Subject: 2 inch pressure vacuum breaker for irrigation lines

Hello,

We supply irrigation contractors, and we need a 2 inch pressure vacuum breaker with a hand shut-off at each end. It stops garden water from being siphoned back into the supply. We expect to sell 6,000 a year and can pay about 250 dollars apiece.

It stands outdoors, carried only by its pipes. The supply comes up from below and the line leaves horizontally, both 2 inch with male NPT ends. The pipe axes are 100 mm off the wall. Above the inlet face there is 400 mm of height, handles included. From the outlet face to the far side there is 350 mm, though handles may swing past the pipe ends. One fitter lifts it into place, so keep it under 11 kg.

Working pressure is 10.3 bar, often for months on end, with water from 0 to 60 °C. It must take 20.7 bar on test without leaking or permanent set. At 600 L/min it may cost us 0.7 bar at most. It has to pass ASSE 1020. In particular, the check must hold at least 7 kPa in the direction of flow, and the air inlet must open before the pressure inside falls below 7 kPa.

Shutting off should take one hand, no more than 150 N and a moment, and the setting should be visible from across a garden. A tester comes once a year with hoses that end in 1/4 inch male NPT, and must be able to test both the check and the air inlet. Repairs must be possible from above with ordinary tools, with the body left in the line.

Late frosts ruin many of these units. Please include a temperature sensor that a controller can read and that comes off without tools.

Regards,
Purchasing, irrigation products

---

## What the water does to it

Three cases size the parts. In service, 10.3 bar stands inside for months. On test it is 20.7 bar. If the supply fails while the garden valves are shut, the line's pressure stands on top of the check with nothing below it.

Flow sets the bores. 600 L/min is 0.010 m³/s, which runs at 6.6 m/s through a 44 mm bore and 4.1 m/s through 56 mm. The shut-offs may therefore be somewhat tighter than the pipe, but the check, where the water also turns, needs more room.

## An angle body with separate shut-offs

The pipes call for an angle body: inlet below, outlet at the side, check seat over the inlet and air inlet above that. Everything inside can then come out through the top.

The shut-offs could be cast into the body. That gives one large casting with three machined cavities, and a leak in any of them scraps the whole. Separate valves can be tested alone, and one design serves both ends, so 12,000 a year share the patterns and tools. The price favours this.

Bought 2 inch close nipples, 50.8 mm long, join them to the body. Four-inch nipples would add 50.8 mm each way, to about 401 mm of height and 356 mm of width. Both miss the limits.

## Shutting off with one hand

Gate valves need many turns and most do not show their setting. A ball valve needs a quarter turn, and its lever lies along the pipe when open and across it when shut.

A bore as wide as the pipe, 52.5 mm, would need a ball of about 84 mm at the same proportions, with a larger bronze housing round it. A 44 mm bore in a 70 mm ball keeps the housing's barrel to 84 mm. Short cones at the floors of the pipe ports lead the water in. The ball is cast hollow in brass, which saves about 0.34 kg each, and is ground and chromed. It floats between PTFE seats with O-rings behind them.

The lever reaches 165 mm from the stem and is stamped from 4 mm steel and plated, with a soft grip moulded over it. Stainless would last longer but costs more. A tab bent from its heel meets cast stops 90 degrees apart. A 150 N pull gives 24.8 N·m, or about 1.4 kN on the tab 18 mm from the stem, hence the heavy stop blocks.

## A check that stays square

A hinged flap needs room to swing and a spring to hold 7 kPa. A disc that lifts straight up takes a plain coil spring and leaves through the top with it.

The rubber disc seals on a 0.5 mm bead, 57.5 mm across. The spring is compressed 25.5 mm at about 0.95 N/mm, so it presses with 24 N. Over the bead's 2,600 mm² that holds about 9 kPa. The lift is 16 mm: π × 56 × 16 = 2,815 mm² round the edge, against 2,463 mm² in the bore.

Legs below run in the seat bore and a pin above runs in a three-armed web, so the disc cannot tilt far. The web also backs the spring. An E-ring holds disc, spring and web together as one cartridge.

Under back pressure the disc's holder carries 1.03 MPa × 2,600 mm² = 2.7 kN. It is moulded in glass-filled PPS and stiffened by a ring 13 mm high. Beads on holder and guide pinch the disc round the stem, so that water cannot get behind it.

## Air in, water kept in

A poppet under the vent seat falls open when the pressure goes. Its spring is compressed 15.6 mm at about 2.4 N/mm when shut, some 37 N. Over the seat's 66 mm outer edge that opens it at about 11 kPa. Open, the gap is 11.9 mm high, or 2,300 mm² round the seat, more than the pipe's 2,165 mm².

Shut, the poppet takes about 3.3 kN at 10.3 bar. On the 2 mm wide rubber land alone that would be about 8 MPa, too much for soft rubber over months. The poppet's rim therefore lands on a turned ring once the 3 mm disc is squeezed by 0.6 mm.

An aluminium canopy keeps rain and dirt out of the vent.

## The joint on top

A large screwed bonnet would need a big wrench, and its torque would go into the pipes. Six 1/4 inch bolts need only a small spanner. At 10.3 bar the O-ring's 62.3 mm radius gives 12.6 kN, or 2.1 kN a bolt. The O-ring sits in a 2.8 mm deep rebate and is squeezed 21%. The bonnet's spigot holds the web down in any of the six bolt positions.

On test each bolt carries 4.2 kN, 10.5 mm outside the root of a lug 15 mm wide. In a lug 9 mm thick that would be 44,100 / 202 = 218 MPa, above the yield of cast bronze, and the lug would take a set. Flange and lugs are therefore 14 mm thick on bonnet and body alike, which gives 44,100 / 490 = 90 MPa. The bolts are 1 inch long and cold worked: 4.2 kN on their 20.5 mm² is 205 MPa, about the yield of annealed stainless.

## Making 6,000 a year

Body, bonnet, valve bodies and end pieces are sand cast in phosphor bronze and machined. Forging cannot form the hollow passages, and a moulded plastic body would creep at its taper threads. Casting asks for even walls of about 4.5 mm, draft, and a body parting through both pipe axes.

The inner pieces are injection moulded, which is cheaper than machining bronze: PPS where the line's pressure bears, glass-filled PP for the web, acetal for the guide. Stems and glands are turned from brass bar, rubber discs are die cut and springs are coiled from stainless wire. Fasteners, O-rings, nipples, test cocks and the sensor probe are bought.

## Testing and frost

Two bought cocks with 1/4 NPT female ends tap the body below and above the check. Their slotted stems face the front, away from the wall. Tethered caps keep the ends clean. The sensor sits in a plastic clip that snaps over the upper cock, where little metal surrounds the water. It only warns; the owner must still drain the unit.

## Putting it together

Each valve takes its first seat, thrust washer, stem, ball and end piece with the second seat, then packing and gland. Cocks and nipples are screwed into the body with sealant, valves onto the nipples with tape, and levers follow. The check cartridge drops in, then the poppet. The bonnet, with vent stem and spring already fitted, closes the top. Canopy and sensor come last.

## Check against the brief

- Height: met, 351 mm with the outlet lever upright; the stud over the canopy ends at 319 mm.
- Width: met, about 305 mm with the caps on.
- Wall: met, the rear lugs reach 73 mm from the axes.
- Mass: met, 9.7 kg.
- Pipe and test connections: met, 2 NPT and 1/4 NPT female. A cock on each side of the check, between the two shut-offs, lets the tester test both check and air inlet.
- Check: met by calculation, 9 kPa. Air inlet: met by calculation, about 11 kPa.
- Quick shut-off with a visible setting: met. Lever force: to be tested; estimated at 75 to 115 N.
- Pressure loss: to be tested; estimated at 0.5 bar.
- Repair from above: met for the check and the air inlet; missed for the ball valves, whose balls and seats come out only with the valve off its pipe. Question to the buyer, before the valve patterns are made: is that acceptable, or are top-entry valves wanted, with a new casting and a higher price?
- Removable sensor: met; the plug and lead to the controller are sold apart.
- Weather: not shown; the lever's plating is to be tested for rust, and grips, caps and clip for sunlight.
- Months at 10.3 bar and up to 60 °C: to be tested, including back pressure on the holder.
- 20.7 bar without permanent set: shown by calculation only at the lugs, 90 MPa against phosphor bronze's yield of about 130 MPa. The body's flange is about 12 mm thick under the O-ring's rebate, and its stress there must be worked out before the patterns are made; the whole unit is to be tested on first samples. The weaker valve bronze C84400 would leave little or no margin.
- 20.7 bar without leaking: to be tested on first samples.
- ASSE 1020: to be tested.
- Price: not costed. The shared valve, sand castings, moulded inner pieces and plated levers serve it.

One trade-off remains: a lever must come off before its gland can be tightened.

design.py (build123d, millimetres) builds the pieces and their assembly, and ends with product, the parts list, where each made piece names the folder of its shop programs. Its other words: bodies: what moves as one, the first standing still; joins: how the copies of a body hold; joints: a tree, each at 0 in the pose drawn; holds_by: the pair that keeps a setting, or hand, or load; stops: copies that meet at the end of a range; springs: their two ends; order: each copy with the way it comes from, and how far; show: about six seconds of the product at work; stands: false if it is held, hung or bolted down; mounted: what a wall, door or bench holds; yearly: how many are made in a year; spec: the ratings, loads, sizes and flows of such a product. Part 1 of 2:

FILE: design.py
"""Pressure vacuum breaker, 2 inch, with two quarter-turn ball valves."""
from math import cos, radians, sin, sqrt, tan

from build123d import *


# Threads: major diameter, pitch
# 2-11.5 NPT, ASME B1.20.1: pipe, pitch diameter at a port's face, taper, and the full thread height, in the middle of its limits (0.72 to 0.8 pitch)
PIPE_D, PIPE_PITCH, PIPE_GAUGE_D, PIPE_TAPER = 60.3, 25.4 / 11.5, 58.325, 1 / 16
PIPE_HEIGHT = 0.76 * PIPE_PITCH
PIPE_DEPTH, PIPE_RUN_OUT, RELIEF_DEPTH, RELIEF_R, HEX_AF = 19.5, 20.7, 22.5, 30.5, 70
PIPE_THREAD_D = PIPE_GAUGE_D + PIPE_HEIGHT - PIPE_RUN_OUT * PIPE_TAPER  # cut with the taper, from 60 at the face; drawn parallel, at the major diameter of its deep end
PORT_D, PORT_PITCH, PORT_DEPTH, PORT_DRILL = 13.3, 25.4 / 18, 12, 11.1  # 1/4-18 NPT, drilled 7/16 and taper tapped; drawn parallel, at its mean major diameter
BOLT_D, BOLT_PITCH, BOLT_AF = 6.35, 25.4 / 20, 11.1  # 1/4-20 UNC
STUD_D, STUD_PITCH, STUD_AF = 12.7, 25.4 / 20, 19  # 1/2-20 UNF
END_D, GLAND_D, FINE_PITCH = 76, 20, 1.5  # M76 x 1.5 and M20 x 1.5
UNDERCUT_W, DRAFT = 2.5, tan(radians(1))

# Body, about the crossing of inlet and outlet axes
AXIS_HEIGHT = 184
INLET_Z, OUTLET_X, JOINT_Z, HEX_L = -61, -76, 64, 18
BOWL_R, BOWL_Z, BELLY_R, WAIST_R, BOWL_TURN, BRANCH_R = 61, 45, 95, 85, 31.5, 34.5
FLANGE_R, FLANGE_T, BOLT_CIRCLE_R, LUG_R, BOLTS = 65, 14, 75.5, 7.5, 6  # lugs as thick as the bonnet's, for 20.7 bar on test
COCK_PLACES, COCK_BOSS_D = [(47, -21), (68, 21)], 22  # x and z of each boss's face
ARROW = [(-3, -27), (3, -27), (3, -15), (6, -15), (0, -5), (-6, -15), (-3, -15)]
WALL, DECK_T, DECK_Z, DIVIDER_X = 4.5, 5, -10, -34  # the divider stands on the outlet's floor, outside the bowl's waist
SEAT_Z, SEAT_R, SEAT_CROWN_R, SEAT_SWEEP_R, SEAT_FALL = -7, 28, 32, 8, 0.6  # a bead 0.5 wide seals; under back pressure the disc beds on the sweep round it
REGISTER_R, REGISTER_Z, GROOVE_R, GROOVE_DEPTH = 57, 57, 62.3, 2.8
ORING_BORE, ORING_CORD = 117.1, 3.53  # AS568-247
ARMS, SUPPORT_R, SUPPORT_W, SLOT_Z, SLOT_W, SLOT_END_R = 3, 49, 14, 51, 4, 56.5

# Bonnet and canopy, about the joint face
BONNET_T, SPOT_Z, SPOT_D, BOLT_HOLE = 14, 13.5, 16, 7
BONNET_R, CONE_Z, CROWN_R, CROWN_Z = 60.5, 17.5, 44.5, 39
SPIGOT_R, SPIGOT_BORE_R, SPIGOT_Z = REGISTER_R - 0.1, 51, -5.8  # its end holds the web down, whichever way the bonnet is turned
VENT_R, VENT_LAND, VENT_Z, VENT_STOP_R = 30.5, 2.5, 30, 38
HUB_R, HUB_Z, HUB_TOP = 11, 50, 56.5
CANOPY_T, CANOPY_FLAT_R, CANOPY_BEND_R, CANOPY_TURN, CANOPY_RIM_Z, CANOPY_HOLE = 1, 30, 42, 70, -25.5, 6.6
BOLT_L, BOLT_HEAD, JAM_NUT_H, LOCK_NUT_H, LEVER_NUT_H = 25.4, 4, 4, 8.2, 11.1
CANOPY_Z = HUB_TOP + JAM_NUT_H

# Air inlet; the poppet is built about the underside of its disc
VENT_TRAVEL, DISC_T, DISC_SQUEEZE = 12.5, 3, 0.6
VENT_STOP_Z = VENT_Z + DISC_SQUEEZE - DISC_T  # the poppet's rim meets the bonnet here and takes the line's load off the disc
POPPET_R, POPPET_T, POPPET_SKIRT, POPPET_NECK_R, POPPET_LIP, POPPET_TOP, POPPET_BOTTOM = 41, 3.5, 11, 25, 1.5, 7, -33
POPPET_DISC_BORE, POPPET_DISC_R = 2 * POPPET_NECK_R - 1, 36  # stretched onto the neck
POPPET_Z = VENT_STOP_Z - VENT_TRAVEL
VENT_STEM_AF, VENT_STEM_L, VENT_STUD_L, CLIP_GROOVE_D, CLIP_T, WASHER_T = 8, 50.5, 21, 6, 0.7, 2
WASHER_Z = POPPET_Z + POPPET_TOP
CLIP_Z = WASHER_Z - 1.5
VENT_SPRING = dict(wire=1.4, outer=15, active_coils=5.5, free_length=29, fitted_length=HUB_Z - WASHER_Z - WASHER_T)  # 36 N at the seat: opens at 1.5 psi

# Check, about the face of its seat; the web about the floor of its slots
CHECK_LIFT, CHECK_DISC_R, HOLDER_T, HOLDER_SEAT_Z, HOLDER_TOP = 16, 34, 4, 8.5, 12
PIN_D, PIN_TOP, COLLAR_AF, COLLAR_Z, COLLAR_TOP, CHECK_STUD_END = 8, 36, 10, 7, 10.5, -22.5
PIN_CLIP_Z, WEB_RISE = PIN_TOP - 1.5 - CLIP_T, 2  # an E-ring keeps web and spring on the pin: with the bonnet off the web rises 2 and stays in its slots
CHECK_DISC_BORE, BEAD_R, BEAD_H = PIN_D - 0.5, 7, 0.6  # beads on guide and holder pinch the disc round the stem, so that no water gets behind it
BEAD = [(BEAD_R - 0.8, 0), (BEAD_R - 0.4, BEAD_H), (BEAD_R + 0.4, BEAD_H), (BEAD_R + 0.8, 0)]
HOLDER_RING_R, HOLDER_RING_T, HOLDER_RING_TOP = 10.5, 3, 20  # between the web's hub and the spring; stiffens the holder against back pressure
GUIDE_T, GUIDE_R, GUIDE_WASHER_T, LEGS, LEG_R, LEG_L = 3, 23, 1.6, 4, SEAT_R - 0.3, 25
GUIDE_HUB_R, GUIDE_HUB_L, GUIDE_RIB_T = 7, 10, 2.2  # legs and ribs brace the plate from its hub
WEB_FOOT, WEB_R, WEB_PLATE_Z, WEB_PLATE_R, WEB_HUB_TOP, WEB_LIP_W, WEB_LIP_H = 7, 55, -18, 20, -9, 5, 7
WEB_STOP_Z = SEAT_Z + COLLAR_TOP + CHECK_LIFT - SLOT_Z
WEB_LEDGE_Z = SEAT_Z + PIN_CLIP_Z - WEB_RISE - SLOT_Z
WEB_REST_Z = JOINT_Z + POPPET_Z - POPPET_SKIRT - SLOT_Z
CHECK_SPRING = dict(wire=1.9, outer=36, active_coils=3, free_length=57, fitted_length=SLOT_Z + WEB_PLATE_Z - SEAT_Z - HOLDER_SEAT_Z)  # 24 N shut: holds 1.4 psi
SPRING_PILOT_R = CHECK_SPRING["outer"] / 2 - CHECK_SPRING["wire"] - 0.4

# Ball valve, about the ball's centre: flow along z, stem along -y
VALVE_TOP, VALVE_BOTTOM, SEAM_Z, BAND_Z, SHOULDER_Z, VALVE_HEX_Z, END_FLANGE_Z = 55, -55, -32, -20, 29, 35, -37.5
BARREL_R, BAND_R, VALVE_CHAMFER_R, END_CHAMFER_R = 42, 43, 34.5, 37.5
BALL_R, BORE_R, CAVITY_R, POCKET_R, POCKET_Z, POCKET_FLOOR, NOSE_Z = 35, 22, 37.5, 28.5, 22.5, 29, -18
BALL_WALL = 4
FLARE_W, FLARE_L = 1.5, 2.5  # leads the water from the pipe into the bore
SEAT_RING_BORE, SEAT_RING_CORD, SEAT_RING_ROOM, SEAT_REBATE_R, SEAT_FLOAT = 53, 2, 1.6, 25.9, 0.15  # an O-ring presses each seat on the ball
INLET_VALVE_Z, OUTLET_VALVE_X = -VALVE_BOTTOM, -147.5
NIPPLE_L, NIPPLE_BORE, NIPPLE_BAND, TAPE_W = 50.8, 52.5, 12, 5  # 2 inch close nipple, schedule 40
# along the stem
NECK_R, NECK_TOP, NECK_SPOT_D, PAD_W = 14, 59.5, 30.5, 6
STOP_TOP, STOP_REACH, STOP_TIP_W, STOP_ROOT_W, STOP_FLARE = 63.5, 20.5, 6, 11, 4  # plain blocks, sized for a hand's full force on the lever
TANG_Z, TANG_W, STEM_COLLAR_Z, STEM_COLLAR_D, THRUST_Z, THRUST_FACE, THRUST_D = 30, 8, 35.5, 18, 38, 39.5, 20
STEM_D, BOX_D, BOX_FLOOR, PACKING_H, GLAND_HEX_Z, GLAND_TOP, GLAND_AF = 14, 18.5, 43, 5, 60.5, 64, 22
BOX_RELIEF_D, BOX_RELIEF_Z, BOX_RELIEF_W = GLAND_D + 0.5, 49, 4  # takes the lead of the tap and the gland's travel
LEVER_Z, STEM_TOP, STEM_FLATS = 64.5, 78.5, 9.5

# Lever, about the stem on its underside; the arm points to -x
LEVER_T, LEVER_W, LEVER_TIP_W, LEVER_L, LEVER_HEEL, BEND_R = 4, 27, 22, 165, 12.5, 3.5
CRANK_X, CRANK_RISE, CRANK_ANGLE = -17.5, 20.5, 39
CRANK_TOP_X = CRANK_X - CRANK_RISE / tan(radians(CRANK_ANGLE))
TAB_X, TAB_W, TAB_DROP = LEVER_HEEL + BEND_R, LEVER_W / 2, 8
GRIP_T, GRIP_X = 1.5, -35
INLET_TURNED = 8

# Test cock and its fittings, about the face of its boss, along x
COCK_D, COCK_NECK, COCK_STEM_X, COCK_HEX_X, COCK_L, COCK_AF, COCK_THREAD_L = 18, 3, 12, 21, 29.5, 17.5, 10
COCK_GLAND_D, COCK_PLUG_D, COCK_BORE = 12, 7.5, 5
RING_D, STRAP_L, STRAP_W, STRAP_T, CAP_D, CAP_BORE, CAP_H, CAP_SWINGS = 27, 87, 5, 2.5, 23, 19.2, 14, (-4, 22)
CLAMP_T, CLAMP_X, CLAMP_L, CLAMP_MOUTH, SENSOR_Z, SENSOR_D, SENSOR_L = 2.5, 3.3, 17.4, 15.8, 17.5, 6, 12  # the clip's back and the probe
EYE_X, SENSOR_X, SLEEVE_X, CLAMP_RIBS = 24, 22, 27, (222, 42)
CLAMP_BACK = [(CLAMP_X, 12), (CLAMP_X + 4, 24)]  # slopes clear of the bowl when the clip is on the lower cock


def profile(*corners):
    """A face on the XZ plane through (x, z) or (x, z, corner radius)."""
    with BuildSketch(Plane.XZ) as face:
        Polygon(*[c[:2] for c in corners], align=None)
        for x, z, radius in (c for c in corners if len(c) == 3):
            fillet(face.vertices().sort_by_distance((x, z, 0))[0], radius)
    return face.sketch


def core_of(outline):
    """The section between an outline and the z axis."""
    return profile((0, outline[0][1]), *outline, (0, outline[-1][1]))


def disc(plane, d):
    with BuildSketch(plane) as face:
        Circle(d / 2)
    return face.sketch


def hexagon(plane, across_flats, turn=0, corner=0):
    with BuildSketch(plane) as face:
        RegularPolygon(across_flats / 2, 6, major_radius=False, rotation=turn)
        if corner:
            fillet(face.vertices(), corner)
    return face.sketch


def ring(bore, outside, height):
    with BuildPart() as part:
        with BuildSketch():
            Circle(outside / 2)
            Circle(bore / 2, mode=Mode.SUBTRACT)
        extrude(amount=height)
    return part.part


def rib(outline, thick, root, tip, draft=0.6 * DRAFT):
    """A drafted rib on the XZ plane that thins from z = root to z = tip."""
    thin = thick - 2 * draft * abs(tip - root)
    with BuildPart() as part:
        extrude(profile(*outline), thick, both=True)
        with BuildSketch(Plane.YZ):
            Polygon((-thick / 2, root), (thick / 2, root), (thin / 2, tip), (-thin / 2, tip), align=None)
        extrude(amount=FLANGE_R, mode=Mode.INTERSECT)
    return part.part


def pipe_port(face, way):
    """Outline of a female pipe thread and its relief, from the face inward."""
    r, mouth = PIPE_THREAD_D / 2, PIPE_D / 2 + 0.5
    return [(radius, face + way * depth) for radius, depth in [(mouth, 0), (r, mouth - r), (r, PIPE_DEPTH), (RELIEF_R, PIPE_DEPTH), (RELIEF_R, RELIEF_DEPTH)]]


def hex_chamfer(face, way, r):
    return profile((r, face), (BAND_R, face), (BAND_R, face + way * (BAND_R - r) * tan(radians(30))))


def cast_hexagon(length, turn):
    """Spanner flats from z = 0 up; the back slopes, for draft."""
    with BuildPart() as part:
        extrude(hexagon(Plane.XY, HEX_AF, turn, 2), length + 1)
        revolve(core_of([(BAND_R, 0), (BAND_R, length - 1.5), (BRANCH_R - 3, length + 1)]), Axis.Z, mode=Mode.INTERSECT)
    return part.part


BOLT_PLACES = [(BOLT_CIRCLE_R * cos(radians(360 / BOLTS * k)), BOLT_CIRCLE_R * sin(radians(360 / BOLTS * k))) for k in range(BOLTS)]


def flange(z):
    """Outline of the bolted joint; the slanted lugs run straight back so that the pattern draws along y"""
    with BuildSketch(Plane.XY.offset(z)) as face:
        Circle(FLANGE_R)
        SlotCenterToCenter(2 * BOLT_CIRCLE_R, 2 * LUG_R)
        for x, y in BOLT_PLACES[1:3] + BOLT_PLACES[4:]:
            with Locations((x, y)):
                Circle(LUG_R)
                Polygon((LUG_R, 0), (-LUG_R, 0), (-LUG_R - 0.6, -25), (LUG_R + 0.6, -25), align=None, rotation=0 if y > 0 else 180)
        fillet([v for v in face.vertices() if abs(Vector(v).length - FLANGE_R) < 0.01], 3)
    return face.sketch


def bowl(inset=0):
    with BuildSketch(Plane.XZ) as face:
        with BuildLine():
            belly = JernArc((BOWL_R - inset, BOWL_Z), (0, -1), BELLY_R - inset, -BOWL_TURN)
            waist = JernArc(belly @ 1, belly % 1, WAIST_R + inset, BOWL_TURN)
            Polyline(waist @ 1, ((waist @ 1).X, INLET_Z), (0, INLET_Z), (0, JOINT_Z), (BOWL_R - inset, JOINT_Z), belly @ 0)
        make_face()
    return face.sketch


def body_outside():
    with BuildPart() as arrow:
        extrude(profile(*ARROW), BOWL_R, dir=(0, -1, 0))
        revolve(bowl(-1), Axis.Z, mode=Mode.INTERSECT)
    with BuildPart() as rim:
        extrude(flange(JOINT_Z), -FLANGE_T - 1)
        revolve(core_of([(BOWL_R - 1, JOINT_Z - FLANGE_T - 0.8), (BOLT_CIRCLE_R + 10, JOINT_Z - FLANGE_T + 0.8), (BOLT_CIRCLE_R + 10, JOINT_Z)]), Axis.Z, mode=Mode.INTERSECT)
    with BuildPart() as part:
        revolve(bowl(), Axis.Z)
        extrude(disc(Plane.YZ, 2 * BRANCH_R), OUTLET_X)
        fillet(part.edges(Select.NEW).filter_by(GeomType.BSPLINE), 4)
        add(Pos(0, 0, INLET_Z) * cast_hexagon(HEX_L, 0))
        add(Pos(OUTLET_X + 2, 0, 0) * Rot(0, 90, 0) * cast_hexagon(HEX_L, 0))
        add(rim.part)
        for x, z in COCK_PLACES:
            extrude(disc(Plane((x, 0, z), z_dir=(-1, 0, 0)), COCK_BOSS_D), x / 2)
        add(arrow.part)
    return part.part


def body_room():
    """The cored passages, parted by the deck that carries the check seat."""
    deck, foot, bore = DECK_Z - DECK_T, INLET_Z + RELIEF_DEPTH, PIPE_THREAD_D / 2 - 0.1
    with BuildPart() as part:
        revolve(bowl(WALL), Axis.Z)
        revolve(profile((bore, INLET_Z), (BRANCH_R, INLET_Z), (BRANCH_R, foot + 14), (bore, foot - 3)), Axis.Z, mode=Mode.SUBTRACT)  # thicker at the thread
        extrude(disc(Plane.YZ.offset(DIVIDER_X + DECK_T / 2), 2 * bore), OUTLET_X - DIVIDER_X - DECK_T / 2)
        with BuildSketch(Plane.YZ):  # over the deck the outlet runs on into the bowl
            Circle(bore)
            split(bisect_by=Plane.ZX.offset(DECK_Z - DECK_T / 2))
        extrude(amount=DIVIDER_X)
        extrude(profile((DIVIDER_X, foot), (DIVIDER_X + DECK_T, foot + 2 * DECK_T), (DIVIDER_X + DECK_T, deck, 3), (BOWL_R, deck), (BOWL_R, DECK_Z), (DIVIDER_X, DECK_Z, 1.5)),
                BOWL_R, both=True, mode=Mode.SUBTRACT)
        revolve(core_of([(SEAT_CROWN_R + 1, DECK_Z - 1), (SEAT_CROWN_R, SEAT_Z)]), Axis.Z, mode=Mode.SUBTRACT)
        with PolarLocations(0, ARMS):
            add(support(), mode=Mode.SUBTRACT)
        x, z = COCK_PLACES[0]
        extrude(disc(Plane((x, 0, z), z_dir=(-1, 0, 0)), COCK_BOSS_D), PORT_DEPTH + 3, mode=Mode.SUBTRACT)
    return part.part


def support(top=REGISTER_Z):
    with BuildPart() as part:
        extrude(profile((SUPPORT_R, top), (SUPPORT_R, SLOT_Z - 4), (REGISTER_R + 1, SLOT_Z - 13), (REGISTER_R + 1, top)), SUPPORT_W / 2, both=True)
    return part.part


BODY_MOUTH = [(GROOVE_R, JOINT_Z), (GROOVE_R, JOINT_Z - GROOVE_DEPTH), (REGISTER_R + 0.5, JOINT_Z - GROOVE_DEPTH), (REGISTER_R, JOINT_Z - GROOVE_DEPTH - 0.5), (REGISTER_R, REGISTER_Z)]
SEAT_BORE = [(SEAT_R + 0.5, SEAT_Z), (SEAT_R, SEAT_Z - 0.5), (SEAT_R, DECK_Z - DECK_T - 4)]


def make_body():
    with BuildPart() as part:
        add(body_outside())
        add(body_room(), mode=Mode.SUBTRACT)
        for outline in (BODY_MOUTH, SEAT_BORE, pipe_port(INLET_Z, 1)):
            revolve(core_of(outline), Axis.Z, mode=Mode.SUBTRACT)
        revolve(Rot(0, 90, 0) * core_of(pipe_port(OUTLET_X, 1)), Axis.X, mode=Mode.SUBTRACT)
        with Locations((0, 0, SEAT_Z - SEAT_FALL + SEAT_SWEEP_R)):
            Torus(SEAT_CROWN_R, SEAT_SWEEP_R, mode=Mode.SUBTRACT)
        with BuildSketch(Plane.XY.offset(SLOT_Z)):
            with PolarLocations(SLOT_END_R - 8, ARMS):
                SlotOverall(16, SLOT_W)
        extrude(amount=REGISTER_Z - SLOT_Z, mode=Mode.SUBTRACT)
        with Locations(*[(x, y, JOINT_Z) for x, y in BOLT_PLACES]):
            Hole(BOLT_D / 2, FLANGE_T + 2)
        for x, z in COCK_PLACES:
            for d, depth in ((PORT_D, PORT_DEPTH), (PORT_DRILL, 18)):
                extrude(disc(Plane((x, 0, z), z_dir=(-1, 0, 0)), d), depth, mode=Mode.SUBTRACT)
    return part.part


BRIDGE = [(VENT_R, CROWN_Z), (22, HUB_Z + 0.5, 6), (HUB_R - 1, HUB_Z + 0.5), (HUB_R - 1.5, HUB_Z)]  # underside of the arms and hub
VENT_EDGE = [(VENT_R + 0.5, VENT_Z), (VENT_R, VENT_Z + 0.5)]


def bonnet_outside():
    with BuildPart() as part:
        extrude(flange(0), BONNET_T, taper=1)
        revolve(core_of([(SPIGOT_R - 0.6, SPIGOT_Z), (SPIGOT_R, SPIGOT_Z + 1.5), (SPIGOT_R, 1), (BONNET_R + 2, 1), (BONNET_R + 2, BONNET_T),
                         (BONNET_R + 0.2, BONNET_T, 1.5), (BONNET_R, CONE_Z, 2), (CROWN_R, CROWN_Z, 4), (VENT_R, CROWN_Z)]), Axis.Z)
        revolve(core_of([(HUB_R, HUB_Z), (HUB_R - 0.5, HUB_TOP)]), Axis.Z)
        arm = [(HUB_R - 2, CROWN_Z - 1), (CROWN_R - 5, CROWN_Z - 1), (25, HUB_TOP - 0.5, 11), (HUB_R - 2, HUB_TOP - 0.5)]
        with PolarLocations(0, ARMS):
            add(rib(arm, 7, CROWN_Z - 2, HUB_TOP, 2 * DRAFT))  # bridges the vent
    return part.part


def bonnet_room():
    """The inside, with the poppet's stop and the vent seat, up to the bridge."""
    inner, land, gutter = BONNET_R - WALL, VENT_R + VENT_LAND, VENT_Z + 2
    with BuildPart() as part:
        revolve(core_of([(SPIGOT_BORE_R, SPIGOT_Z), (SPIGOT_BORE_R, 0), (inner, 7), (inner, CONE_Z - 1.5), (POPPET_R + 6, VENT_STOP_Z, 3), (VENT_STOP_R, VENT_STOP_Z),
                         (VENT_STOP_R - 0.2, gutter, 2), (land + 2, gutter, 1.5), (land, VENT_Z), *VENT_EDGE, *BRIDGE]), Axis.Z)
    return part.part


def make_bonnet():
    with BuildPart() as part:
        add(bonnet_outside())
        add(bonnet_room(), mode=Mode.SUBTRACT)
        with Locations(*[(x, y, BONNET_T) for x, y in BOLT_PLACES]):
            CounterBoreHole(BOLT_HOLE / 2, SPOT_D / 2, BONNET_T - SPOT_Z)
        extrude(disc(Plane.XY.offset(HUB_Z), BOLT_D), HUB_TOP - HUB_Z, mode=Mode.SUBTRACT)
    return part.part


def make_canopy():
    with BuildPart() as part:
        with BuildSketch(Plane.XZ):
            with BuildLine():
                outer = JernArc((CANOPY_FLAT_R, CANOPY_T), (1, 0), CANOPY_BEND_R, -CANOPY_TURN)
                inner = JernArc((CANOPY_FLAT_R, 0), (1, 0), CANOPY_BEND_R - CANOPY_T, -CANOPY_TURN)
                Line(outer @ 1, inner @ 1)
                Polyline(inner @ 0, (CANOPY_HOLE / 2, 0), (CANOPY_HOLE / 2, CANOPY_T), outer @ 0)
            make_face()
        revolve(axis=Axis.Z)
        split(bisect_by=Plane.XY.offset(CANOPY_RIM_Z))
    return part.part


def stud(shoulder, tip, d=BOLT_D, pitch=BOLT_PITCH):
    """Outline of a male thread, from its chamfered tip over the relief to the shoulder."""
    way, root = (1 if tip > shoulder else -1), d / 2 - 0.7 * pitch
    return [(root, tip), (d / 2, tip - way * 0.7 * pitch), (d / 2, shoulder + way * UNDERCUT_W), (root, shoulder + way * UNDERCUT_W), (root, shoulder)]


def clip_groove(z):
    """For an E-ring, DIN 6799, that lies at z."""
    return Pos(0, 0, z - 0.1) * ring(CLIP_GROOVE_D, 2 * CLIP_GROOVE_D, CLIP_T + 0.1)


VENT_GROOVE_Z = CLIP_Z - HUB_Z

def make_vent_stem():
    """A hexagon, so that water escapes from the poppet's blind bore."""
    with BuildPart() as part:
        extrude(hexagon(Plane.XY, VENT_STEM_AF), -VENT_STEM_L)
        revolve(profile((3, -VENT_STEM_L), (5, -VENT_STEM_L), (5, 2 - VENT_STEM_L)), Axis.Z, mode=Mode.SUBTRACT)
        revolve(core_of(stud(0, VENT_STUD_L)), Axis.Z)
        add(clip_groove(VENT_GROOVE_Z), mode=Mode.SUBTRACT)
    return part.part


def make_spring(spring):
    return ring(spring["outer"] - 2 * spring["wire"], spring["outer"], spring["fitted_length"])

def make_vent_spring():
    return make_spring(VENT_SPRING)


def make_check_spring():
    return make_spring(CHECK_SPRING)


def make_poppet():
    lip, roof, bore, skirt = DISC_T + 2, DISC_T + 2 - POPPET_T, 4.8, POPPET_R - 3
    with BuildPart() as part:
        revolve(profile((0, POPPET_BOTTOM), (7, POPPET_BOTTOM, 2), (7.4, -13), (9.1, -10), (9.3, roof), (POPPET_NECK_R - 3.5, roof), (POPPET_NECK_R - 3, -POPPET_T),
                        (skirt - 0.1, -POPPET_T), (skirt, -POPPET_SKIRT), (POPPET_R - 0.2, -POPPET_SKIRT, 0.6), (POPPET_R, 0), (POPPET_NECK_R, 0), (POPPET_NECK_R, DISC_T),
                        (POPPET_NECK_R + POPPET_LIP, DISC_T), (POPPET_NECK_R + POPPET_LIP - 0.1, DISC_T + 0.6), (POPPET_NECK_R - 0.5, lip), (9.3, lip), (9.2, POPPET_TOP),
                        (6.7, POPPET_TOP), (6.5, -8), (bore + 0.1, -9.5), (bore - 0.1, POPPET_BOTTOM + 3), (0, POPPET_BOTTOM + 3)), Axis.Z)
        with PolarLocations(0, 12):
            add(rib([(7, roof + 1), (24, roof + 1), (24, -1), (skirt + 1, -1), (skirt + 1, 2 - POPPET_SKIRT), (30, -18), (7, -27)], 2.4, roof + 1, -27))
    return part.part


def make_poppet_disc():
    return ring(POPPET_DISC_BORE, 2 * POPPET_DISC_R, DISC_T)


def make_web():
    """Backs the check spring; the open poppet lies on its arms, centred by their sloped lips."""
    bore, top, lip = PIN_D / 2 + 0.2, WEB_PLATE_Z + 3, POPPET_R + WEB_LIP_W
    with BuildPart() as part:
        revolve(profile((bore + 0.5, WEB_STOP_Z), (6.9, WEB_STOP_Z), (7.1, WEB_LEDGE_Z - 3), (9.7, WEB_LEDGE_Z - 3, 1.5), (9.9, WEB_PLATE_Z), (SPRING_PILOT_R - 2.3, WEB_PLATE_Z),
                        (SPRING_PILOT_R - 2.1, WEB_PLATE_Z - 3), (SPRING_PILOT_R - 0.3, WEB_PLATE_Z - 3), (SPRING_PILOT_R, WEB_PLATE_Z), (WEB_PLATE_R, WEB_PLATE_Z),
                        (WEB_PLATE_R - 0.1, top), (9.9, top), (9.8, WEB_HUB_TOP), (7.1, WEB_HUB_TOP), (6.8, WEB_LEDGE_Z), (bore + 0.1, WEB_LEDGE_Z), (bore, WEB_STOP_Z + 0.5)), Axis.Z)
        with PolarLocations(0, ARMS):
            add(rib([(8, WEB_PLATE_Z), (WEB_PLATE_R, WEB_PLATE_Z), (SUPPORT_R - 3, 0), (WEB_R, 0), (WEB_R - 0.2, WEB_FOOT), (lip + 2.5, WEB_FOOT, 1), (lip + 1.5, WEB_REST_Z + WEB_LIP_H),
                     (lip, WEB_REST_Z + WEB_LIP_H), (POPPET_R + 0.5, WEB_REST_Z), (POPPET_R - 2, WEB_REST_Z), (POPPET_R - 3.5, 10), (31, 4), (8, WEB_HUB_TOP - 0.5)],
                    3.8, WEB_PLATE_Z, WEB_REST_Z + WEB_LIP_H))
    return part.part


def make_disc_holder():
    top, hub, rim, bore = DISC_T + HOLDER_T, COLLAR_TOP - 0.5, CHECK_DISC_R + 2.7, PIN_D / 2 + 0.1
    inner, outer = HOLDER_RING_R, HOLDER_RING_R + HOLDER_RING_T
    with BuildPart() as part:
        revolve(profile((bore, DISC_T), *[(r, DISC_T - z) for r, z in BEAD], (CHECK_DISC_R, DISC_T), (CHECK_DISC_R + 0.1, 0.5), (rim, 0.5), (rim - 0.2, top, 1.5),
                        (outer, top, 1), (outer - 0.2, HOLDER_RING_TOP), (inner + 0.2, HOLDER_RING_TOP), (inner, top, 1.5), (7.7, top, 1), (7.5, hub), (bore, hub)), Axis.Z)
        with PolarLocations(0, 8):
            add(rib([(inner + 1, top - 1), (CHECK_DISC_R, top - 1), (CHECK_DISC_R, top), (20, HOLDER_SEAT_Z), (SPRING_PILOT_R, HOLDER_SEAT_Z), (SPRING_PILOT_R - 0.5, HOLDER_TOP),
                     (inner + 1, HOLDER_TOP)], 2.4, top - 1, HOLDER_TOP))
        extrude(hexagon(Plane.XY.offset(COLLAR_Z), COLLAR_AF + 0.15), HOLDER_TOP, mode=Mode.SUBTRACT)  # keys the stem
    return part.part


def make_check_disc():
    return ring(CHECK_DISC_BORE, 2 * CHECK_DISC_R, DISC_T)


def make_guide():
    bore = PIN_D / 2 + 0.1
    with BuildPart() as part:
        revolve(profile((bore, 0), *BEAD, (GUIDE_R, 0), (GUIDE_R - 0.1, -GUIDE_T, 1.5),
                        (GUIDE_HUB_R + 0.2, -GUIDE_T, 1.5), (GUIDE_HUB_R, -GUIDE_HUB_L), (bore + 0.1, -GUIDE_HUB_L), (bore, -GUIDE_T)), Axis.Z)
        with PolarLocations(0, LEGS, 180 / LEGS):
            add(rib([(GUIDE_HUB_R - 1, 0), (LEG_R, 0), (LEG_R - 0.2, 1.5 - LEG_L), (LEG_R - 1.2, -LEG_L), (20, -LEG_L), (12, 0.5 - GUIDE_HUB_L, 3), (GUIDE_HUB_R - 1, 0.5 - GUIDE_HUB_L)], 2.8, 0, -LEG_L))
        with PolarLocations(0, LEGS):
            add(rib([(GUIDE_HUB_R - 1, -1), (GUIDE_R - 2, -1), (GUIDE_R - 2, -GUIDE_T), (12, 0.5 - GUIDE_HUB_L), (GUIDE_HUB_R - 1, 0.5 - GUIDE_HUB_L)], GUIDE_RIB_T, -1, -GUIDE_HUB_L))
    return part.part


CHECK_PIN = [(PIN_D / 2 - 0.5, PIN_TOP), (PIN_D / 2, PIN_TOP - 0.5), (PIN_D / 2, COLLAR_TOP)]
CHECK_SHANK = [*stud(-GUIDE_HUB_L, CHECK_STUD_END)[:2], (BOLT_D / 2, -GUIDE_HUB_L), (PIN_D / 2, -GUIDE_HUB_L), (PIN_D / 2, COLLAR_Z)]  # centres the guide; the nut's washer stops on its shoulder


def make_check_stem():
    with BuildPart() as part:
        extrude(hexagon(Plane.XY.offset(COLLAR_Z), COLLAR_AF), COLLAR_TOP - COLLAR_Z)
        revolve(core_of(CHECK_PIN), Axis.Z)
        revolve(core_of(CHECK_SHANK), Axis.Z)
        add(clip_groove(PIN_CLIP_Z), mode=Mode.SUBTRACT)
    return part.part


def port_flare(face, way):
    """Outline of the cone at the floor of a valve's pipe port."""
    floor = face + way * RELIEF_DEPTH
    return [(BORE_R + FLARE_W, floor), (BORE_R, floor + way * FLARE_L)]


def stem_plane(height):
    return Plane.XZ.offset(height)


def valve_outside():
    with BuildPart() as part:
        revolve(core_of([(BAND_R, SEAM_Z), (BAND_R, BAND_Z - 1), (BARREL_R, BAND_Z), (BARREL_R, SHOULDER_Z, 3), (BRANCH_R, SHOULDER_Z + 2, 2), (BRANCH_R, VALVE_HEX_Z + 1)]), Axis.Z)
        extrude(disc(stem_plane(BALL_R), 2 * NECK_R), NECK_TOP - BALL_R)
        fillet(part.edges(Select.NEW).filter_by(GeomType.BSPLINE), 3)
        add(Pos(0, 0, VALVE_TOP) * Rot(180, 0, 0) * cast_hexagon(VALVE_TOP - VALVE_HEX_Z, 30))
        with BuildSketch(stem_plane(BALL_R - 2)):
            Polygon((0, 0), (0, STOP_REACH), (-STOP_TIP_W, STOP_REACH - 0.2), (-STOP_ROOT_W, NECK_R - 1), (-STOP_ROOT_W, 0), align=None)  # stop when open
            RectangleRounded(NECK_R + 1, PAD_W, 1, align=(Align.MAX, Align.CENTER))
        extrude(amount=STOP_TOP - BALL_R + 2)
        for x, thick in ((0, STOP_ROOT_W - 2), (STOP_REACH, STOP_TIP_W)):  # stop when shut
            with BuildSketch(Plane.YZ.offset(x)):
                face, top = (TAB_X - x) * DRAFT - TAB_W, x * DRAFT - STOP_TOP
                Polygon((2 - BALL_R, face), (top, face), (top, face - thick), (2 - BALL_R, face - thick - STOP_FLARE), align=None)
        loft()
    return part.part


VALVE_MOUTH = [(END_D / 2 + 0.5, SEAM_Z), (END_D / 2, SEAM_Z + 0.5), (END_D / 2, NOSE_Z + 1), (END_D / 2 + 0.2, NOSE_Z + 1), (END_D / 2 + 0.2, NOSE_Z + 4)]
VALVE_CAVITY = [(CAVITY_R, NOSE_Z), (CAVITY_R, POCKET_Z, 5), (POCKET_R, POCKET_Z)]
SEAT_POCKET = [(POCKET_R + 0.5, POCKET_Z), (POCKET_R, POCKET_Z + 0.5), (POCKET_R, POCKET_FLOOR), (BORE_R, POCKET_FLOOR), (BORE_R, POCKET_FLOOR + 6)]
GLAND_THREAD_Z = BOX_RELIEF_Z + BOX_RELIEF_W
NECK_BORE = [(THRUST_D / 2, BALL_R - 2), (THRUST_D / 2, THRUST_FACE), (STEM_D / 2 + 0.125, THRUST_FACE), (STEM_D / 2 + 0.125, BOX_FLOOR), (BOX_D / 2, BOX_FLOOR),
             (BOX_D / 2, BOX_RELIEF_Z), (BOX_RELIEF_D / 2, BOX_RELIEF_Z), (BOX_RELIEF_D / 2, GLAND_THREAD_Z), (GLAND_D / 2, GLAND_THREAD_Z), (GLAND_D / 2, NECK_TOP)]


def make_valve_body():
    with BuildPart() as part:
        add(valve_outside())
        for outline in (VALVE_MOUTH, VALVE_CAVITY, SEAT_POCKET, pipe_port(VALVE_TOP, -1) + port_flare(VALVE_TOP, -1)):
            revolve(core_of(outline), Axis.Z, mode=Mode.SUBTRACT)
        revolve(hex_chamfer(VALVE_TOP, -1, VALVE_CHAMFER_R), Axis.Z, mode=Mode.SUBTRACT)
        revolve(Rot(90, 0, 0) * core_of(NECK_BORE), Axis.Y, mode=Mode.SUBTRACT)
        extrude(disc(stem_plane(NECK_TOP), NECK_SPOT_D), STOP_TOP - NECK_TOP, mode=Mode.SUBTRACT)
    return part.part


END_NOSE = [*stud(SEAM_Z, NOSE_Z, END_D, FINE_PITCH), (BAND_R, SEAM_Z)]
END_BORE = [(BALL_R - 1.5, NOSE_Z), *[(r, -z) for r, z in SEAT_POCKET]]


def end_outside():
    with BuildPart() as part:
        revolve(core_of([*END_NOSE, (BAND_R, END_FLANGE_Z + 1, 1.5), (BRANCH_R, END_FLANGE_Z - 1)]), Axis.Z)
        extrude(hexagon(Plane.XY.offset(VALVE_BOTTOM), HEX_AF, 30, 2), SEAM_Z - VALVE_BOTTOM)
    return part.part


def make_end_piece():
    with BuildPart() as part:
        add(end_outside())
        for outline in (END_BORE, pipe_port(VALVE_BOTTOM, 1) + port_flare(VALVE_BOTTOM, 1)):
            revolve(core_of(outline), Axis.Z, mode=Mode.SUBTRACT)
        revolve(hex_chamfer(VALVE_BOTTOM, 1, END_CHAMFER_R), Axis.Z, mode=Mode.SUBTRACT)
    return part.part


BALL_END = sqrt(BALL_R**2 - (BORE_R + 1) ** 2)


def ball_room():
    """The cored hollow; a flat leaves metal under the slot."""
    with BuildPart() as part:
        Sphere(BALL_R - BALL_WALL, rotation=(0, 90, 0))
        split(bisect_by=Plane.XY.offset(TANG_Z - 0.5 - BALL_WALL), keep=Keep.BOTTOM)
    return part.part


def make_ball():
    """Bore along x, slot on top; the slot lets the shut ball float onto its seat."""
    with BuildPart() as part:
        Sphere(BALL_R, rotation=(0, 90, 0))
        Box(2 * BALL_END, 2 * BALL_R + 2, 2 * BALL_R + 2, mode=Mode.INTERSECT)
        revolve(Rot(0, 90, 0) * core_of([(BORE_R + 0.5, -BALL_END), (BORE_R, 0.5 - BALL_END), (BORE_R, BALL_END - 0.5), (BORE_R + 0.5, BALL_END)]), Axis.X, mode=Mode.SUBTRACT)
        add(ball_room(), mode=Mode.SUBTRACT)
        with Locations((0, 0, TANG_Z - 0.5)):
            Box(TANG_W + 0.2, 2 * BALL_R, BALL_R, align=(Align.CENTER, Align.CENTER, Align.MIN), mode=Mode.SUBTRACT)
    return part.part


SEAT_BORE_R, SEAT_OUTER_R, SEAT_FACE_Z, SEAT_BACK_Z = BORE_R + 0.5, POCKET_R - 0.1, POCKET_Z - 0.5, POCKET_FLOOR - SEAT_FLOAT
SEAT_REBATE = [(SEAT_REBATE_R, SEAT_BACK_Z), (SEAT_REBATE_R, POCKET_FLOOR - SEAT_RING_ROOM), (SEAT_OUTER_R, POCKET_FLOOR - SEAT_RING_ROOM)]


def make_seat():
    with BuildPart() as part:
        revolve(profile((SEAT_BORE_R, SEAT_FACE_Z), (SEAT_BORE_R, SEAT_BACK_Z), *SEAT_REBATE, (SEAT_OUTER_R, SEAT_FACE_Z)), Axis.Z)
        Sphere(BALL_R, mode=Mode.SUBTRACT)
    return part.part


STEM_UPPER = [*stud(LEVER_Z, STEM_TOP, STUD_D, STUD_PITCH)[:2], (STUD_D / 2, LEVER_Z), (STEM_D / 2 - 0.2, LEVER_Z), (STEM_D / 2, LEVER_Z - 0.7),
              (STEM_D / 2, THRUST_Z), (STEM_COLLAR_D / 2, THRUST_Z)]
STEM_LOWER = [(STEM_D / 2 - 0.5, TANG_Z), (STEM_D / 2, TANG_Z + 0.5), (STEM_D / 2, STEM_COLLAR_Z), (STEM_COLLAR_D / 2, STEM_COLLAR_Z)]


def make_valve_stem():
    with BuildPart() as part:
        revolve(core_of(STEM_UPPER + STEM_LOWER[::-1]), Axis.Z)
        with BuildSketch(Plane.XY.offset(LEVER_Z)):
            with GridLocations(0, STEM_FLATS + STEM_D, 1, 2):
                Rectangle(STEM_D, STEM_D)
        extrude(amount=STEM_TOP - LEVER_Z, mode=Mode.SUBTRACT)
        with BuildSketch(Plane.XY.offset(TANG_Z)):
            with GridLocations(TANG_W + STEM_D, 0, 2, 1):
                Rectangle(STEM_D, STEM_D)
        extrude(amount=STEM_COLLAR_Z - TANG_Z, mode=Mode.SUBTRACT)
    return part.part


THRUST_WASHER = (STEM_D + 0.1, STEM_COLLAR_D + 1, THRUST_FACE - THRUST_Z)  # bore, outside, height
PACKING, PACKING_LEAD = (STEM_D - 0.04, BOX_D, PACKING_H), 0.4  # drawn unsqueezed; the gland has 1 mm of travel to tighten it


def make_thrust_washer():
    return ring(*THRUST_WASHER)


def make_packing():
    with BuildPart() as part:
        add(ring(*PACKING))
        chamfer(part.edges().group_by(Axis.Z)[-1].sort_by(SortBy.LENGTH)[-1], PACKING_LEAD)
    return part.part


GLAND_FOOT, GLAND_BORE = BOX_FLOOR + PACKING_H, STEM_D + 0.25
GLAND_THREAD = stud(GLAND_HEX_Z, GLAND_THREAD_Z - 1, GLAND_D, FINE_PITCH)
GLAND_OUTLINE = [(GLAND_THREAD[0][0], GLAND_FOOT), *GLAND_THREAD]


def make_gland():
    with BuildPart() as part:
        revolve(core_of(GLAND_OUTLINE), Axis.Z)
        extrude(hexagon(Plane.XY.offset(GLAND_HEX_Z), GLAND_AF), GLAND_TOP - GLAND_HEX_Z)
        extrude(disc(Plane.XY, GLAND_BORE), GLAND_TOP, mode=Mode.SUBTRACT)
    return part.part


def crank_line(level, heel, tip):
    """The lever's side view, at a level above its underside."""
    shift = level * tan(radians(CRANK_ANGLE / 2))
    return [(heel, level), (CRANK_X + shift, level, BEND_R + LEVER_T - level), (CRANK_TOP_X + shift, CRANK_RISE + level, BEND_R + level), (tip, CRANK_RISE + level)]


def lever_plan(skin, heel, *heel_r):
    wide, narrow, tip = LEVER_W / 2 + skin, LEVER_TIP_W / 2 + skin, -LEVER_L - skin
    side = [(CRANK_TOP_X - 50, wide, 300), (tip, narrow, 6 + skin)]
    return [(heel, wide, *heel_r), *side, *[(x, -y, r) for x, y, r in side[::-1]], (heel, -wide)]


LEVER_HOLE = (STUD_D + 0.2, STEM_FLATS + 0.15)


def make_lever():
    outer = TAB_X + LEVER_T
    with BuildPart() as part:
        extrude(profile(*crank_line(0, LEVER_HEEL, -LEVER_L), *crank_line(LEVER_T, LEVER_HEEL, -LEVER_L)[::-1]), LEVER_W, both=True)
        extrude(Rot(-90, 0, 0) * profile(*lever_plan(0, LEVER_HEEL, 2)), 2 * CRANK_RISE, both=True, mode=Mode.INTERSECT)
        tab = profile((LEVER_HEEL - 1, 0), (TAB_X, 0, BEND_R), (TAB_X, -TAB_DROP), (outer, -TAB_DROP), (outer, LEVER_T, BEND_R + LEVER_T), (LEVER_HEEL - 1, LEVER_T))
        extrude(tab, TAB_W, dir=(0, -1, 0))
        with BuildSketch():
            Circle(LEVER_HOLE[0] / 2)
            Rectangle(LEVER_W, LEVER_HOLE[1], mode=Mode.INTERSECT)
        extrude(amount=LEVER_T, mode=Mode.SUBTRACT)
    return part.part


def grip_outside():
    with BuildPart() as part:
        extrude(profile(*crank_line(-GRIP_T, 0, -LEVER_L - 5), *crank_line(LEVER_T + GRIP_T, 0, -LEVER_L - 5)[::-1]), LEVER_W, both=True)
        extrude(Rot(-90, 0, 0) * profile(*lever_plan(GRIP_T, GRIP_X + 5)), 2 * CRANK_RISE, both=True, mode=Mode.INTERSECT)
        sides = [f for f in part.faces() if abs(f.normal_at().Z) < 0.01 and f.center().X < GRIP_X + 4]
        rims = [e for f in sides for e in f.edges() if abs(e.tangent_at().Z) < 0.9]
        fillet(rims, 2.5)
        split(bisect_by=Plane.YZ.offset(GRIP_X), keep=Keep.BOTTOM)
    return part.part


def make_grip():
    with BuildPart() as part:
        add(grip_outside())
        add(make_lever(), mode=Mode.SUBTRACT)
    return part.part


def make_tethered_cap():
    """Pushes over the hexagon of a test cock."""
    with BuildPart() as part:
        with BuildSketch() as strap:
            Circle(RING_D / 2)
            Rectangle(STRAP_L, STRAP_W, align=(Align.MIN, Align.CENTER))
            fillet([v for v in strap.vertices() if 0 < v.X < RING_D / 2], 6)
            Circle(PORT_D / 2 - 1, mode=Mode.SUBTRACT)
        extrude(amount=STRAP_T)
        with Locations((STRAP_L, 0)):
            add(revolve(core_of([(CAP_D / 2, 0), (CAP_D / 2 - 0.3, CAP_H, 2), (1, CAP_H)]), Axis.Z, mode=Mode.PRIVATE))
            add(revolve(core_of([(CAP_BORE / 2 + 0.7, 0), (CAP_BORE / 2, 1), (CAP_BORE / 2 - 0.15, CAP_H - 1.5)]), Axis.Z, mode=Mode.PRIVATE), mode=Mode.SUBTRACT)
    return part.part


def clamp_windows(reach=COCK_D):
    with BuildPart() as part:
        with BuildSketch(Plane.XZ):
            with Locations((COCK_STEM_X, 0)):
                Circle(COCK_GLAND_D / 2 + 0.2)
            with Locations((EYE_X, 0)):
                RectangleRounded(5, 4.5, 1.8)
        extrude(amount=reach)
    return part.part

def make_sensor_clip():
    inner, back = COCK_D / 2 - 0.04, Plane.YZ.offset(CLAMP_X)
    with BuildPart() as part:
        extrude(disc(back, 2 * (inner + CLAMP_T)), CLAMP_L, taper=1)
        with BuildSketch(back):  # gusset under the sleeve, and ribs
            Polygon((CLAMP_T / 2, 7), (CLAMP_T / 2, SENSOR_Z - 3), (-CLAMP_T / 2, SENSOR_Z - 3), (-8, 7), align=None)
            with PolarLocations(inner + CLAMP_T, 2, *CLAMP_RIBS):
                Rectangle(2.4, 1.8)
        extrude(amount=CLAMP_L - 0.5, taper=1)
        extrude(disc(back, 2 * inner), CLAMP_L, taper=-1, mode=Mode.SUBTRACT)
        with BuildSketch(back):
            Rectangle(COCK_D, CLAMP_MOUTH, align=(Align.MIN, Align.CENTER))
        extrude(amount=CLAMP_L, taper=-1, mode=Mode.SUBTRACT)
        with BuildSketch(back):  # finger tab
            with Locations((0, -inner - 1)):
                RectangleRounded(3.5, 9, 1, align=(Align.CENTER, Align.MAX))
        extrude(amount=CLAMP_L - 3, taper=1)
        extrude(disc(Plane((CLAMP_X, 0, SENSOR_Z), z_dir=(1, 0, 0)), SENSOR_D + 4), SLEEVE_X - CLAMP_X, taper=1)
        bore = [(2.6, CLAMP_X), (2.4, SENSOR_X - SENSOR_L), (SENSOR_D / 2 + 0.06, SENSOR_X - SENSOR_L), (SENSOR_D / 2 + 0.25, SLEEVE_X)]
        add(Pos(0, 0, SENSOR_Z) * Rot(0, 90, 0) * revolve(core_of(bore), Axis.Z, mode=Mode.PRIVATE), mode=Mode.SUBTRACT)
        with BuildSketch(back):  # eye for the tie of the sensor's lead
            with Locations((-inner - 2.6, 0)):
                Rectangle(5, 8)
        extrude(amount=EYE_X + 4 - CLAMP_X, taper=1)
        fillet(part.edges().group_by(Axis.X)[-1].filter_by(Axis.Y), 3)
        extrude(disc(Plane.YZ.offset(CLAMP_X + CLAMP_L), CAP_D), CAP_H, taper=-1, mode=Mode.SUBTRACT)  # room for the cap
        add(clamp_windows(), mode=Mode.SUBTRACT)
        extrude(profile(*CLAMP_BACK, (0, CLAMP_BACK[1][1]), (0, CLAMP_BACK[0][1])), COCK_D, both=True, mode=Mode.SUBTRACT)
    return part.part


# Bought parts
def hex_head(across_flats, height):
    r = across_flats / 2
    with BuildPart() as part:
        extrude(hexagon(Plane.XY, across_flats), height)
        revolve(core_of([(r - 0.1, 0), (1.2 * r, 0.12 * r), (1.2 * r, height - 0.12 * r), (r - 0.1, height)]), Axis.Z, mode=Mode.INTERSECT)
    return part.part


def make_bolt():
    with BuildPart() as part:
        add(hex_head(BOLT_AF, BOLT_HEAD))
        extrude(disc(Plane.XY, BOLT_D), -BOLT_L)
    return part.part


def make_nut(d, across_flats, height, collar=0):
    with BuildPart() as part:
        add(hex_head(across_flats, height - collar))
        if collar:
            revolve(core_of([(across_flats / 2 - 0.2, height - collar), (across_flats / 2 - 0.2, height, 1.2), (d / 2, height)]), Axis.Z)
        with Locations((0, 0, height)):
            CounterSinkHole(d / 2, 0.56 * d)
    return part.part


def make_nipple():
    r, band, end = PIPE_THREAD_D / 2, NIPPLE_BAND / 2, NIPPLE_L / 2
    half = [(PIPE_D / 2, band), (r, band + 1.5), (r, end - 1.5), (r - 1.5, end), (NIPPLE_BORE / 2, end)]
    with BuildPart() as part:
        revolve(profile(*half, *[(x, -z) for x, z in half[::-1]]), Axis.Z)
    return part.part


def make_e_ring():
    with BuildPart() as part:
        add(ring(CLIP_GROOVE_D, 12, CLIP_T))
        Box(12, 5.3, 2, align=(Align.MIN, Align.CENTER, Align.CENTER), mode=Mode.SUBTRACT)
    return part.part


def make_o_ring(bore, cord):
    with BuildPart() as part:
        Torus((bore + cord) / 2, cord / 2)
    return part.part


def make_test_cock():
    with BuildPart() as part:
        revolve(Rot(0, 90, 0) * core_of([(PORT_D / 2, -COCK_THREAD_L), (PORT_D / 2, COCK_NECK), (COCK_D / 2, COCK_NECK, 1), (COCK_D / 2, COCK_HEX_X)]), Axis.X)
        add(Pos(COCK_HEX_X, 0, 0) * Rot(0, 90, 0) * hex_head(COCK_AF, COCK_L - COCK_HEX_X))
        extrude(disc(Plane((COCK_STEM_X, 0, 0), z_dir=(0, -1, 0)), COCK_GLAND_D), 12.5)
        extrude(disc(Plane((COCK_STEM_X, 5, 0), z_dir=(0, -1, 0)), COCK_PLUG_D + 0.06), 20, mode=Mode.SUBTRACT)
        extrude(disc(Plane.YZ, COCK_BORE), COCK_L, both=True, mode=Mode.SUBTRACT)
        extrude(disc(Plane.YZ.offset(COCK_L), PORT_D), -COCK_THREAD_L, mode=Mode.SUBTRACT)
    return part.part


def make_cock_stem():
    with BuildPart() as part:
        extrude(disc(Plane.XZ.offset(-5), COCK_PLUG_D), 20)
        chamfer(part.edges().sort_by(Axis.Y)[0], 0.5)
        Cylinder(COCK_BORE / 2 - 0.5, COCK_D, mode=Mode.SUBTRACT)
        with Locations((0, -15, 0)):
            Box(1.2, 4, COCK_D, mode=Mode.SUBTRACT)
    return part.part


def make_freeze_sensor():
    """A sealed thermistor; the plug of the connection kit, sold apart, seals in the clip's sleeve over its two pins."""
    with BuildPart() as part:
        extrude(disc(Plane.YZ, SENSOR_D), -SENSOR_L)
        with BuildSketch(Plane.YZ):
            with GridLocations(2.5, 0, 2, 1):
                Circle(0.4)
        extrude(amount=4)
    return part.part


BODY_AT = Pos(0, 0, AXIS_HEIGHT)
BONNET_AT, CHECK_AT, WEB_AT = (BODY_AT * Pos(0, 0, z) for z in (JOINT_Z, SEAT_Z, SLOT_Z))
VALVES = [Pos(0, 0, INLET_VALVE_Z), Pos(OUTLET_VALVE_X, 0, AXIS_HEIGHT) * Rot(0, 90, 0)]
NECKS = [valve * Rot(90, 0, 0) for valve in VALVES]
STEMS = [NECKS[0] * Rot(0, 0, INLET_TURNED), NECKS[1]]
NIPPLES = [Pos(0, 0, (INLET_VALVE_Z + VALVE_TOP + AXIS_HEIGHT + INLET_Z) / 2), Pos((OUTLET_VALVE_X + VALVE_TOP + OUTLET_X) / 2, 0, AXIS_HEIGHT) * Rot(0, 90, 0)]
COCKS = [BODY_AT * Pos(x, 0, z) for x, z in COCK_PLACES]

if __name__ == "__main__":
    valve_body, end_piece, ball, seat, valve_stem = make_valve_body(), make_end_piece(), make_ball(), make_seat(), make_valve_stem()
    thrust_washer, packing, gland, lever, grip = make_thrust_washer(), make_packing(), make_gland(), make_lever(), make_grip()
    nipple, cap, cock, cock_stem, bolt = make_nipple(), make_tethered_cap(), make_test_cock(), make_cock_stem(), make_bolt()
    lock_nut, lever_nut = make_nut(BOLT_D, BOLT_AF, LOCK_NUT_H, 2.2), make_nut(STUD_D, STUD_AF, LEVER_NUT_H)
    seat_ring, e_ring = make_o_ring(SEAT_RING_BORE, SEAT_RING_CORD), make_e_ring()
    assembly = Compound(children=[
        BODY_AT * make_body(),  # Body-1
        BONNET_AT * make_bonnet(),  # Bonnet-1
        BONNET_AT * Pos(0, 0, -GROOVE_DEPTH / 2) * make_o_ring(ORING_BORE, ORING_CORD),  # Bonnet O-ring-1
        *[BONNET_AT * Pos(x, y, SPOT_Z) * bolt for x, y in BOLT_PLACES],  # Bonnet bolt
        BONNET_AT * Pos(0, 0, CANOPY_Z) * make_canopy(),  # Canopy-1
        BONNET_AT * Pos(0, 0, CANOPY_Z + CANOPY_T) * lock_nut,  # Canopy nut-1
        BONNET_AT * Pos(0, 0, HUB_Z) * make_vent_stem(),  # Vent stem-1
        BONNET_AT * Pos(0, 0, HUB_TOP) * make_nut(BOLT_D, BOLT_AF, JAM_NUT_H),  # Stem nut-1
        BONNET_AT * Pos(0, 0, WASHER_Z + WASHER_T) * make_vent_spring(),  # Vent spring-1
        BONNET_AT * Pos(0, 0, WASHER_Z) * ring(10.5, 20, WASHER_T),  # Spring washer-1
        BONNET_AT * Pos(0, 0, CLIP_Z) * e_ring,  # E-ring-1
        BONNET_AT * Pos(0, 0, POPPET_Z) * make_poppet(),  # Poppet-1
        BONNET_AT * Pos(0, 0, POPPET_Z) * make_poppet_disc(),  # Poppet disc-1
        WEB_AT * make_web(),  # Web-1
        CHECK_AT * Pos(0, 0, HOLDER_SEAT_Z) * make_check_spring(),  # Check spring-1
        CHECK_AT * make_check_stem(),  # Check stem-1
        CHECK_AT * make_disc_holder(),  # Disc holder-1
        CHECK_AT * make_check_disc(),  # Check disc-1
        CHECK_AT * make_guide(),  # Guide-1
        CHECK_AT * Pos(0, 0, -GUIDE_HUB_L - GUIDE_WASHER_T) * ring(6.4, 12, GUIDE_WASHER_T),  # Guide washer-1
        CHECK_AT * Pos(0, 0, -GUIDE_HUB_L - GUIDE_WASHER_T) * Rot(180, 0, 0) * lock_nut,  # Guide nut-1
        CHECK_AT * Pos(0, 0, PIN_CLIP_Z) * e_ring,  # E-ring-2
        *[place * nipple for place in NIPPLES],  # Nipple
        *[place * Pos(0, 0, VALVE_TOP) * ring(PIPE_D, PIPE_D + 2, TAPE_W) for place in VALVES],  # Thread tape
        *[place * valve_body for place in VALVES],  # Valve body
        *[place * end_piece for place in VALVES],  # End piece
        *[place * Rot(flip, 0, 0) * seat for place in VALVES for flip in (0, 180)],  # Seat
        *[place * Pos(0, 0, way * (POCKET_FLOOR - SEAT_RING_ROOM / 2)) * seat_ring for place in VALVES for way in (1, -1)],  # Seat O-ring
        *[place * ball for place in STEMS],  # Ball
        *[place * valve_stem for place in STEMS],  # Valve stem
        *[place * Pos(0, 0, THRUST_Z) * thrust_washer for place in NECKS],  # Thrust washer
        *[place * Pos(0, 0, GLAND_FOOT) * Rot(180, 0, 0) * packing for place in NECKS],  # Packing
        *[place * gland for place in NECKS],  # Gland
        *[place * Pos(0, 0, LEVER_Z) * lever for place in STEMS],  # Lever
        *[place * Pos(0, 0, LEVER_Z) * grip for place in STEMS],  # Grip
        *[place * Pos(0, 0, LEVER_Z + LEVER_T) * Rot(0, 0, 30) * lever_nut for place in STEMS],  # Lever nut
        *[place * cock for place in COCKS],  # Test cock
        *[place * Pos(COCK_STEM_X, 0, 0) * cock_stem for place in COCKS],  # Cock stem
        *[place * Pos((COCK_NECK - STRAP_T) / 2, 0, 0) * Rot(swing, 90, 0) * cap for place, swing in zip(COCKS, CAP_SWINGS)],  # Tethered cap
        COCKS[1] * make_sensor_clip(),  # Sensor clip-1
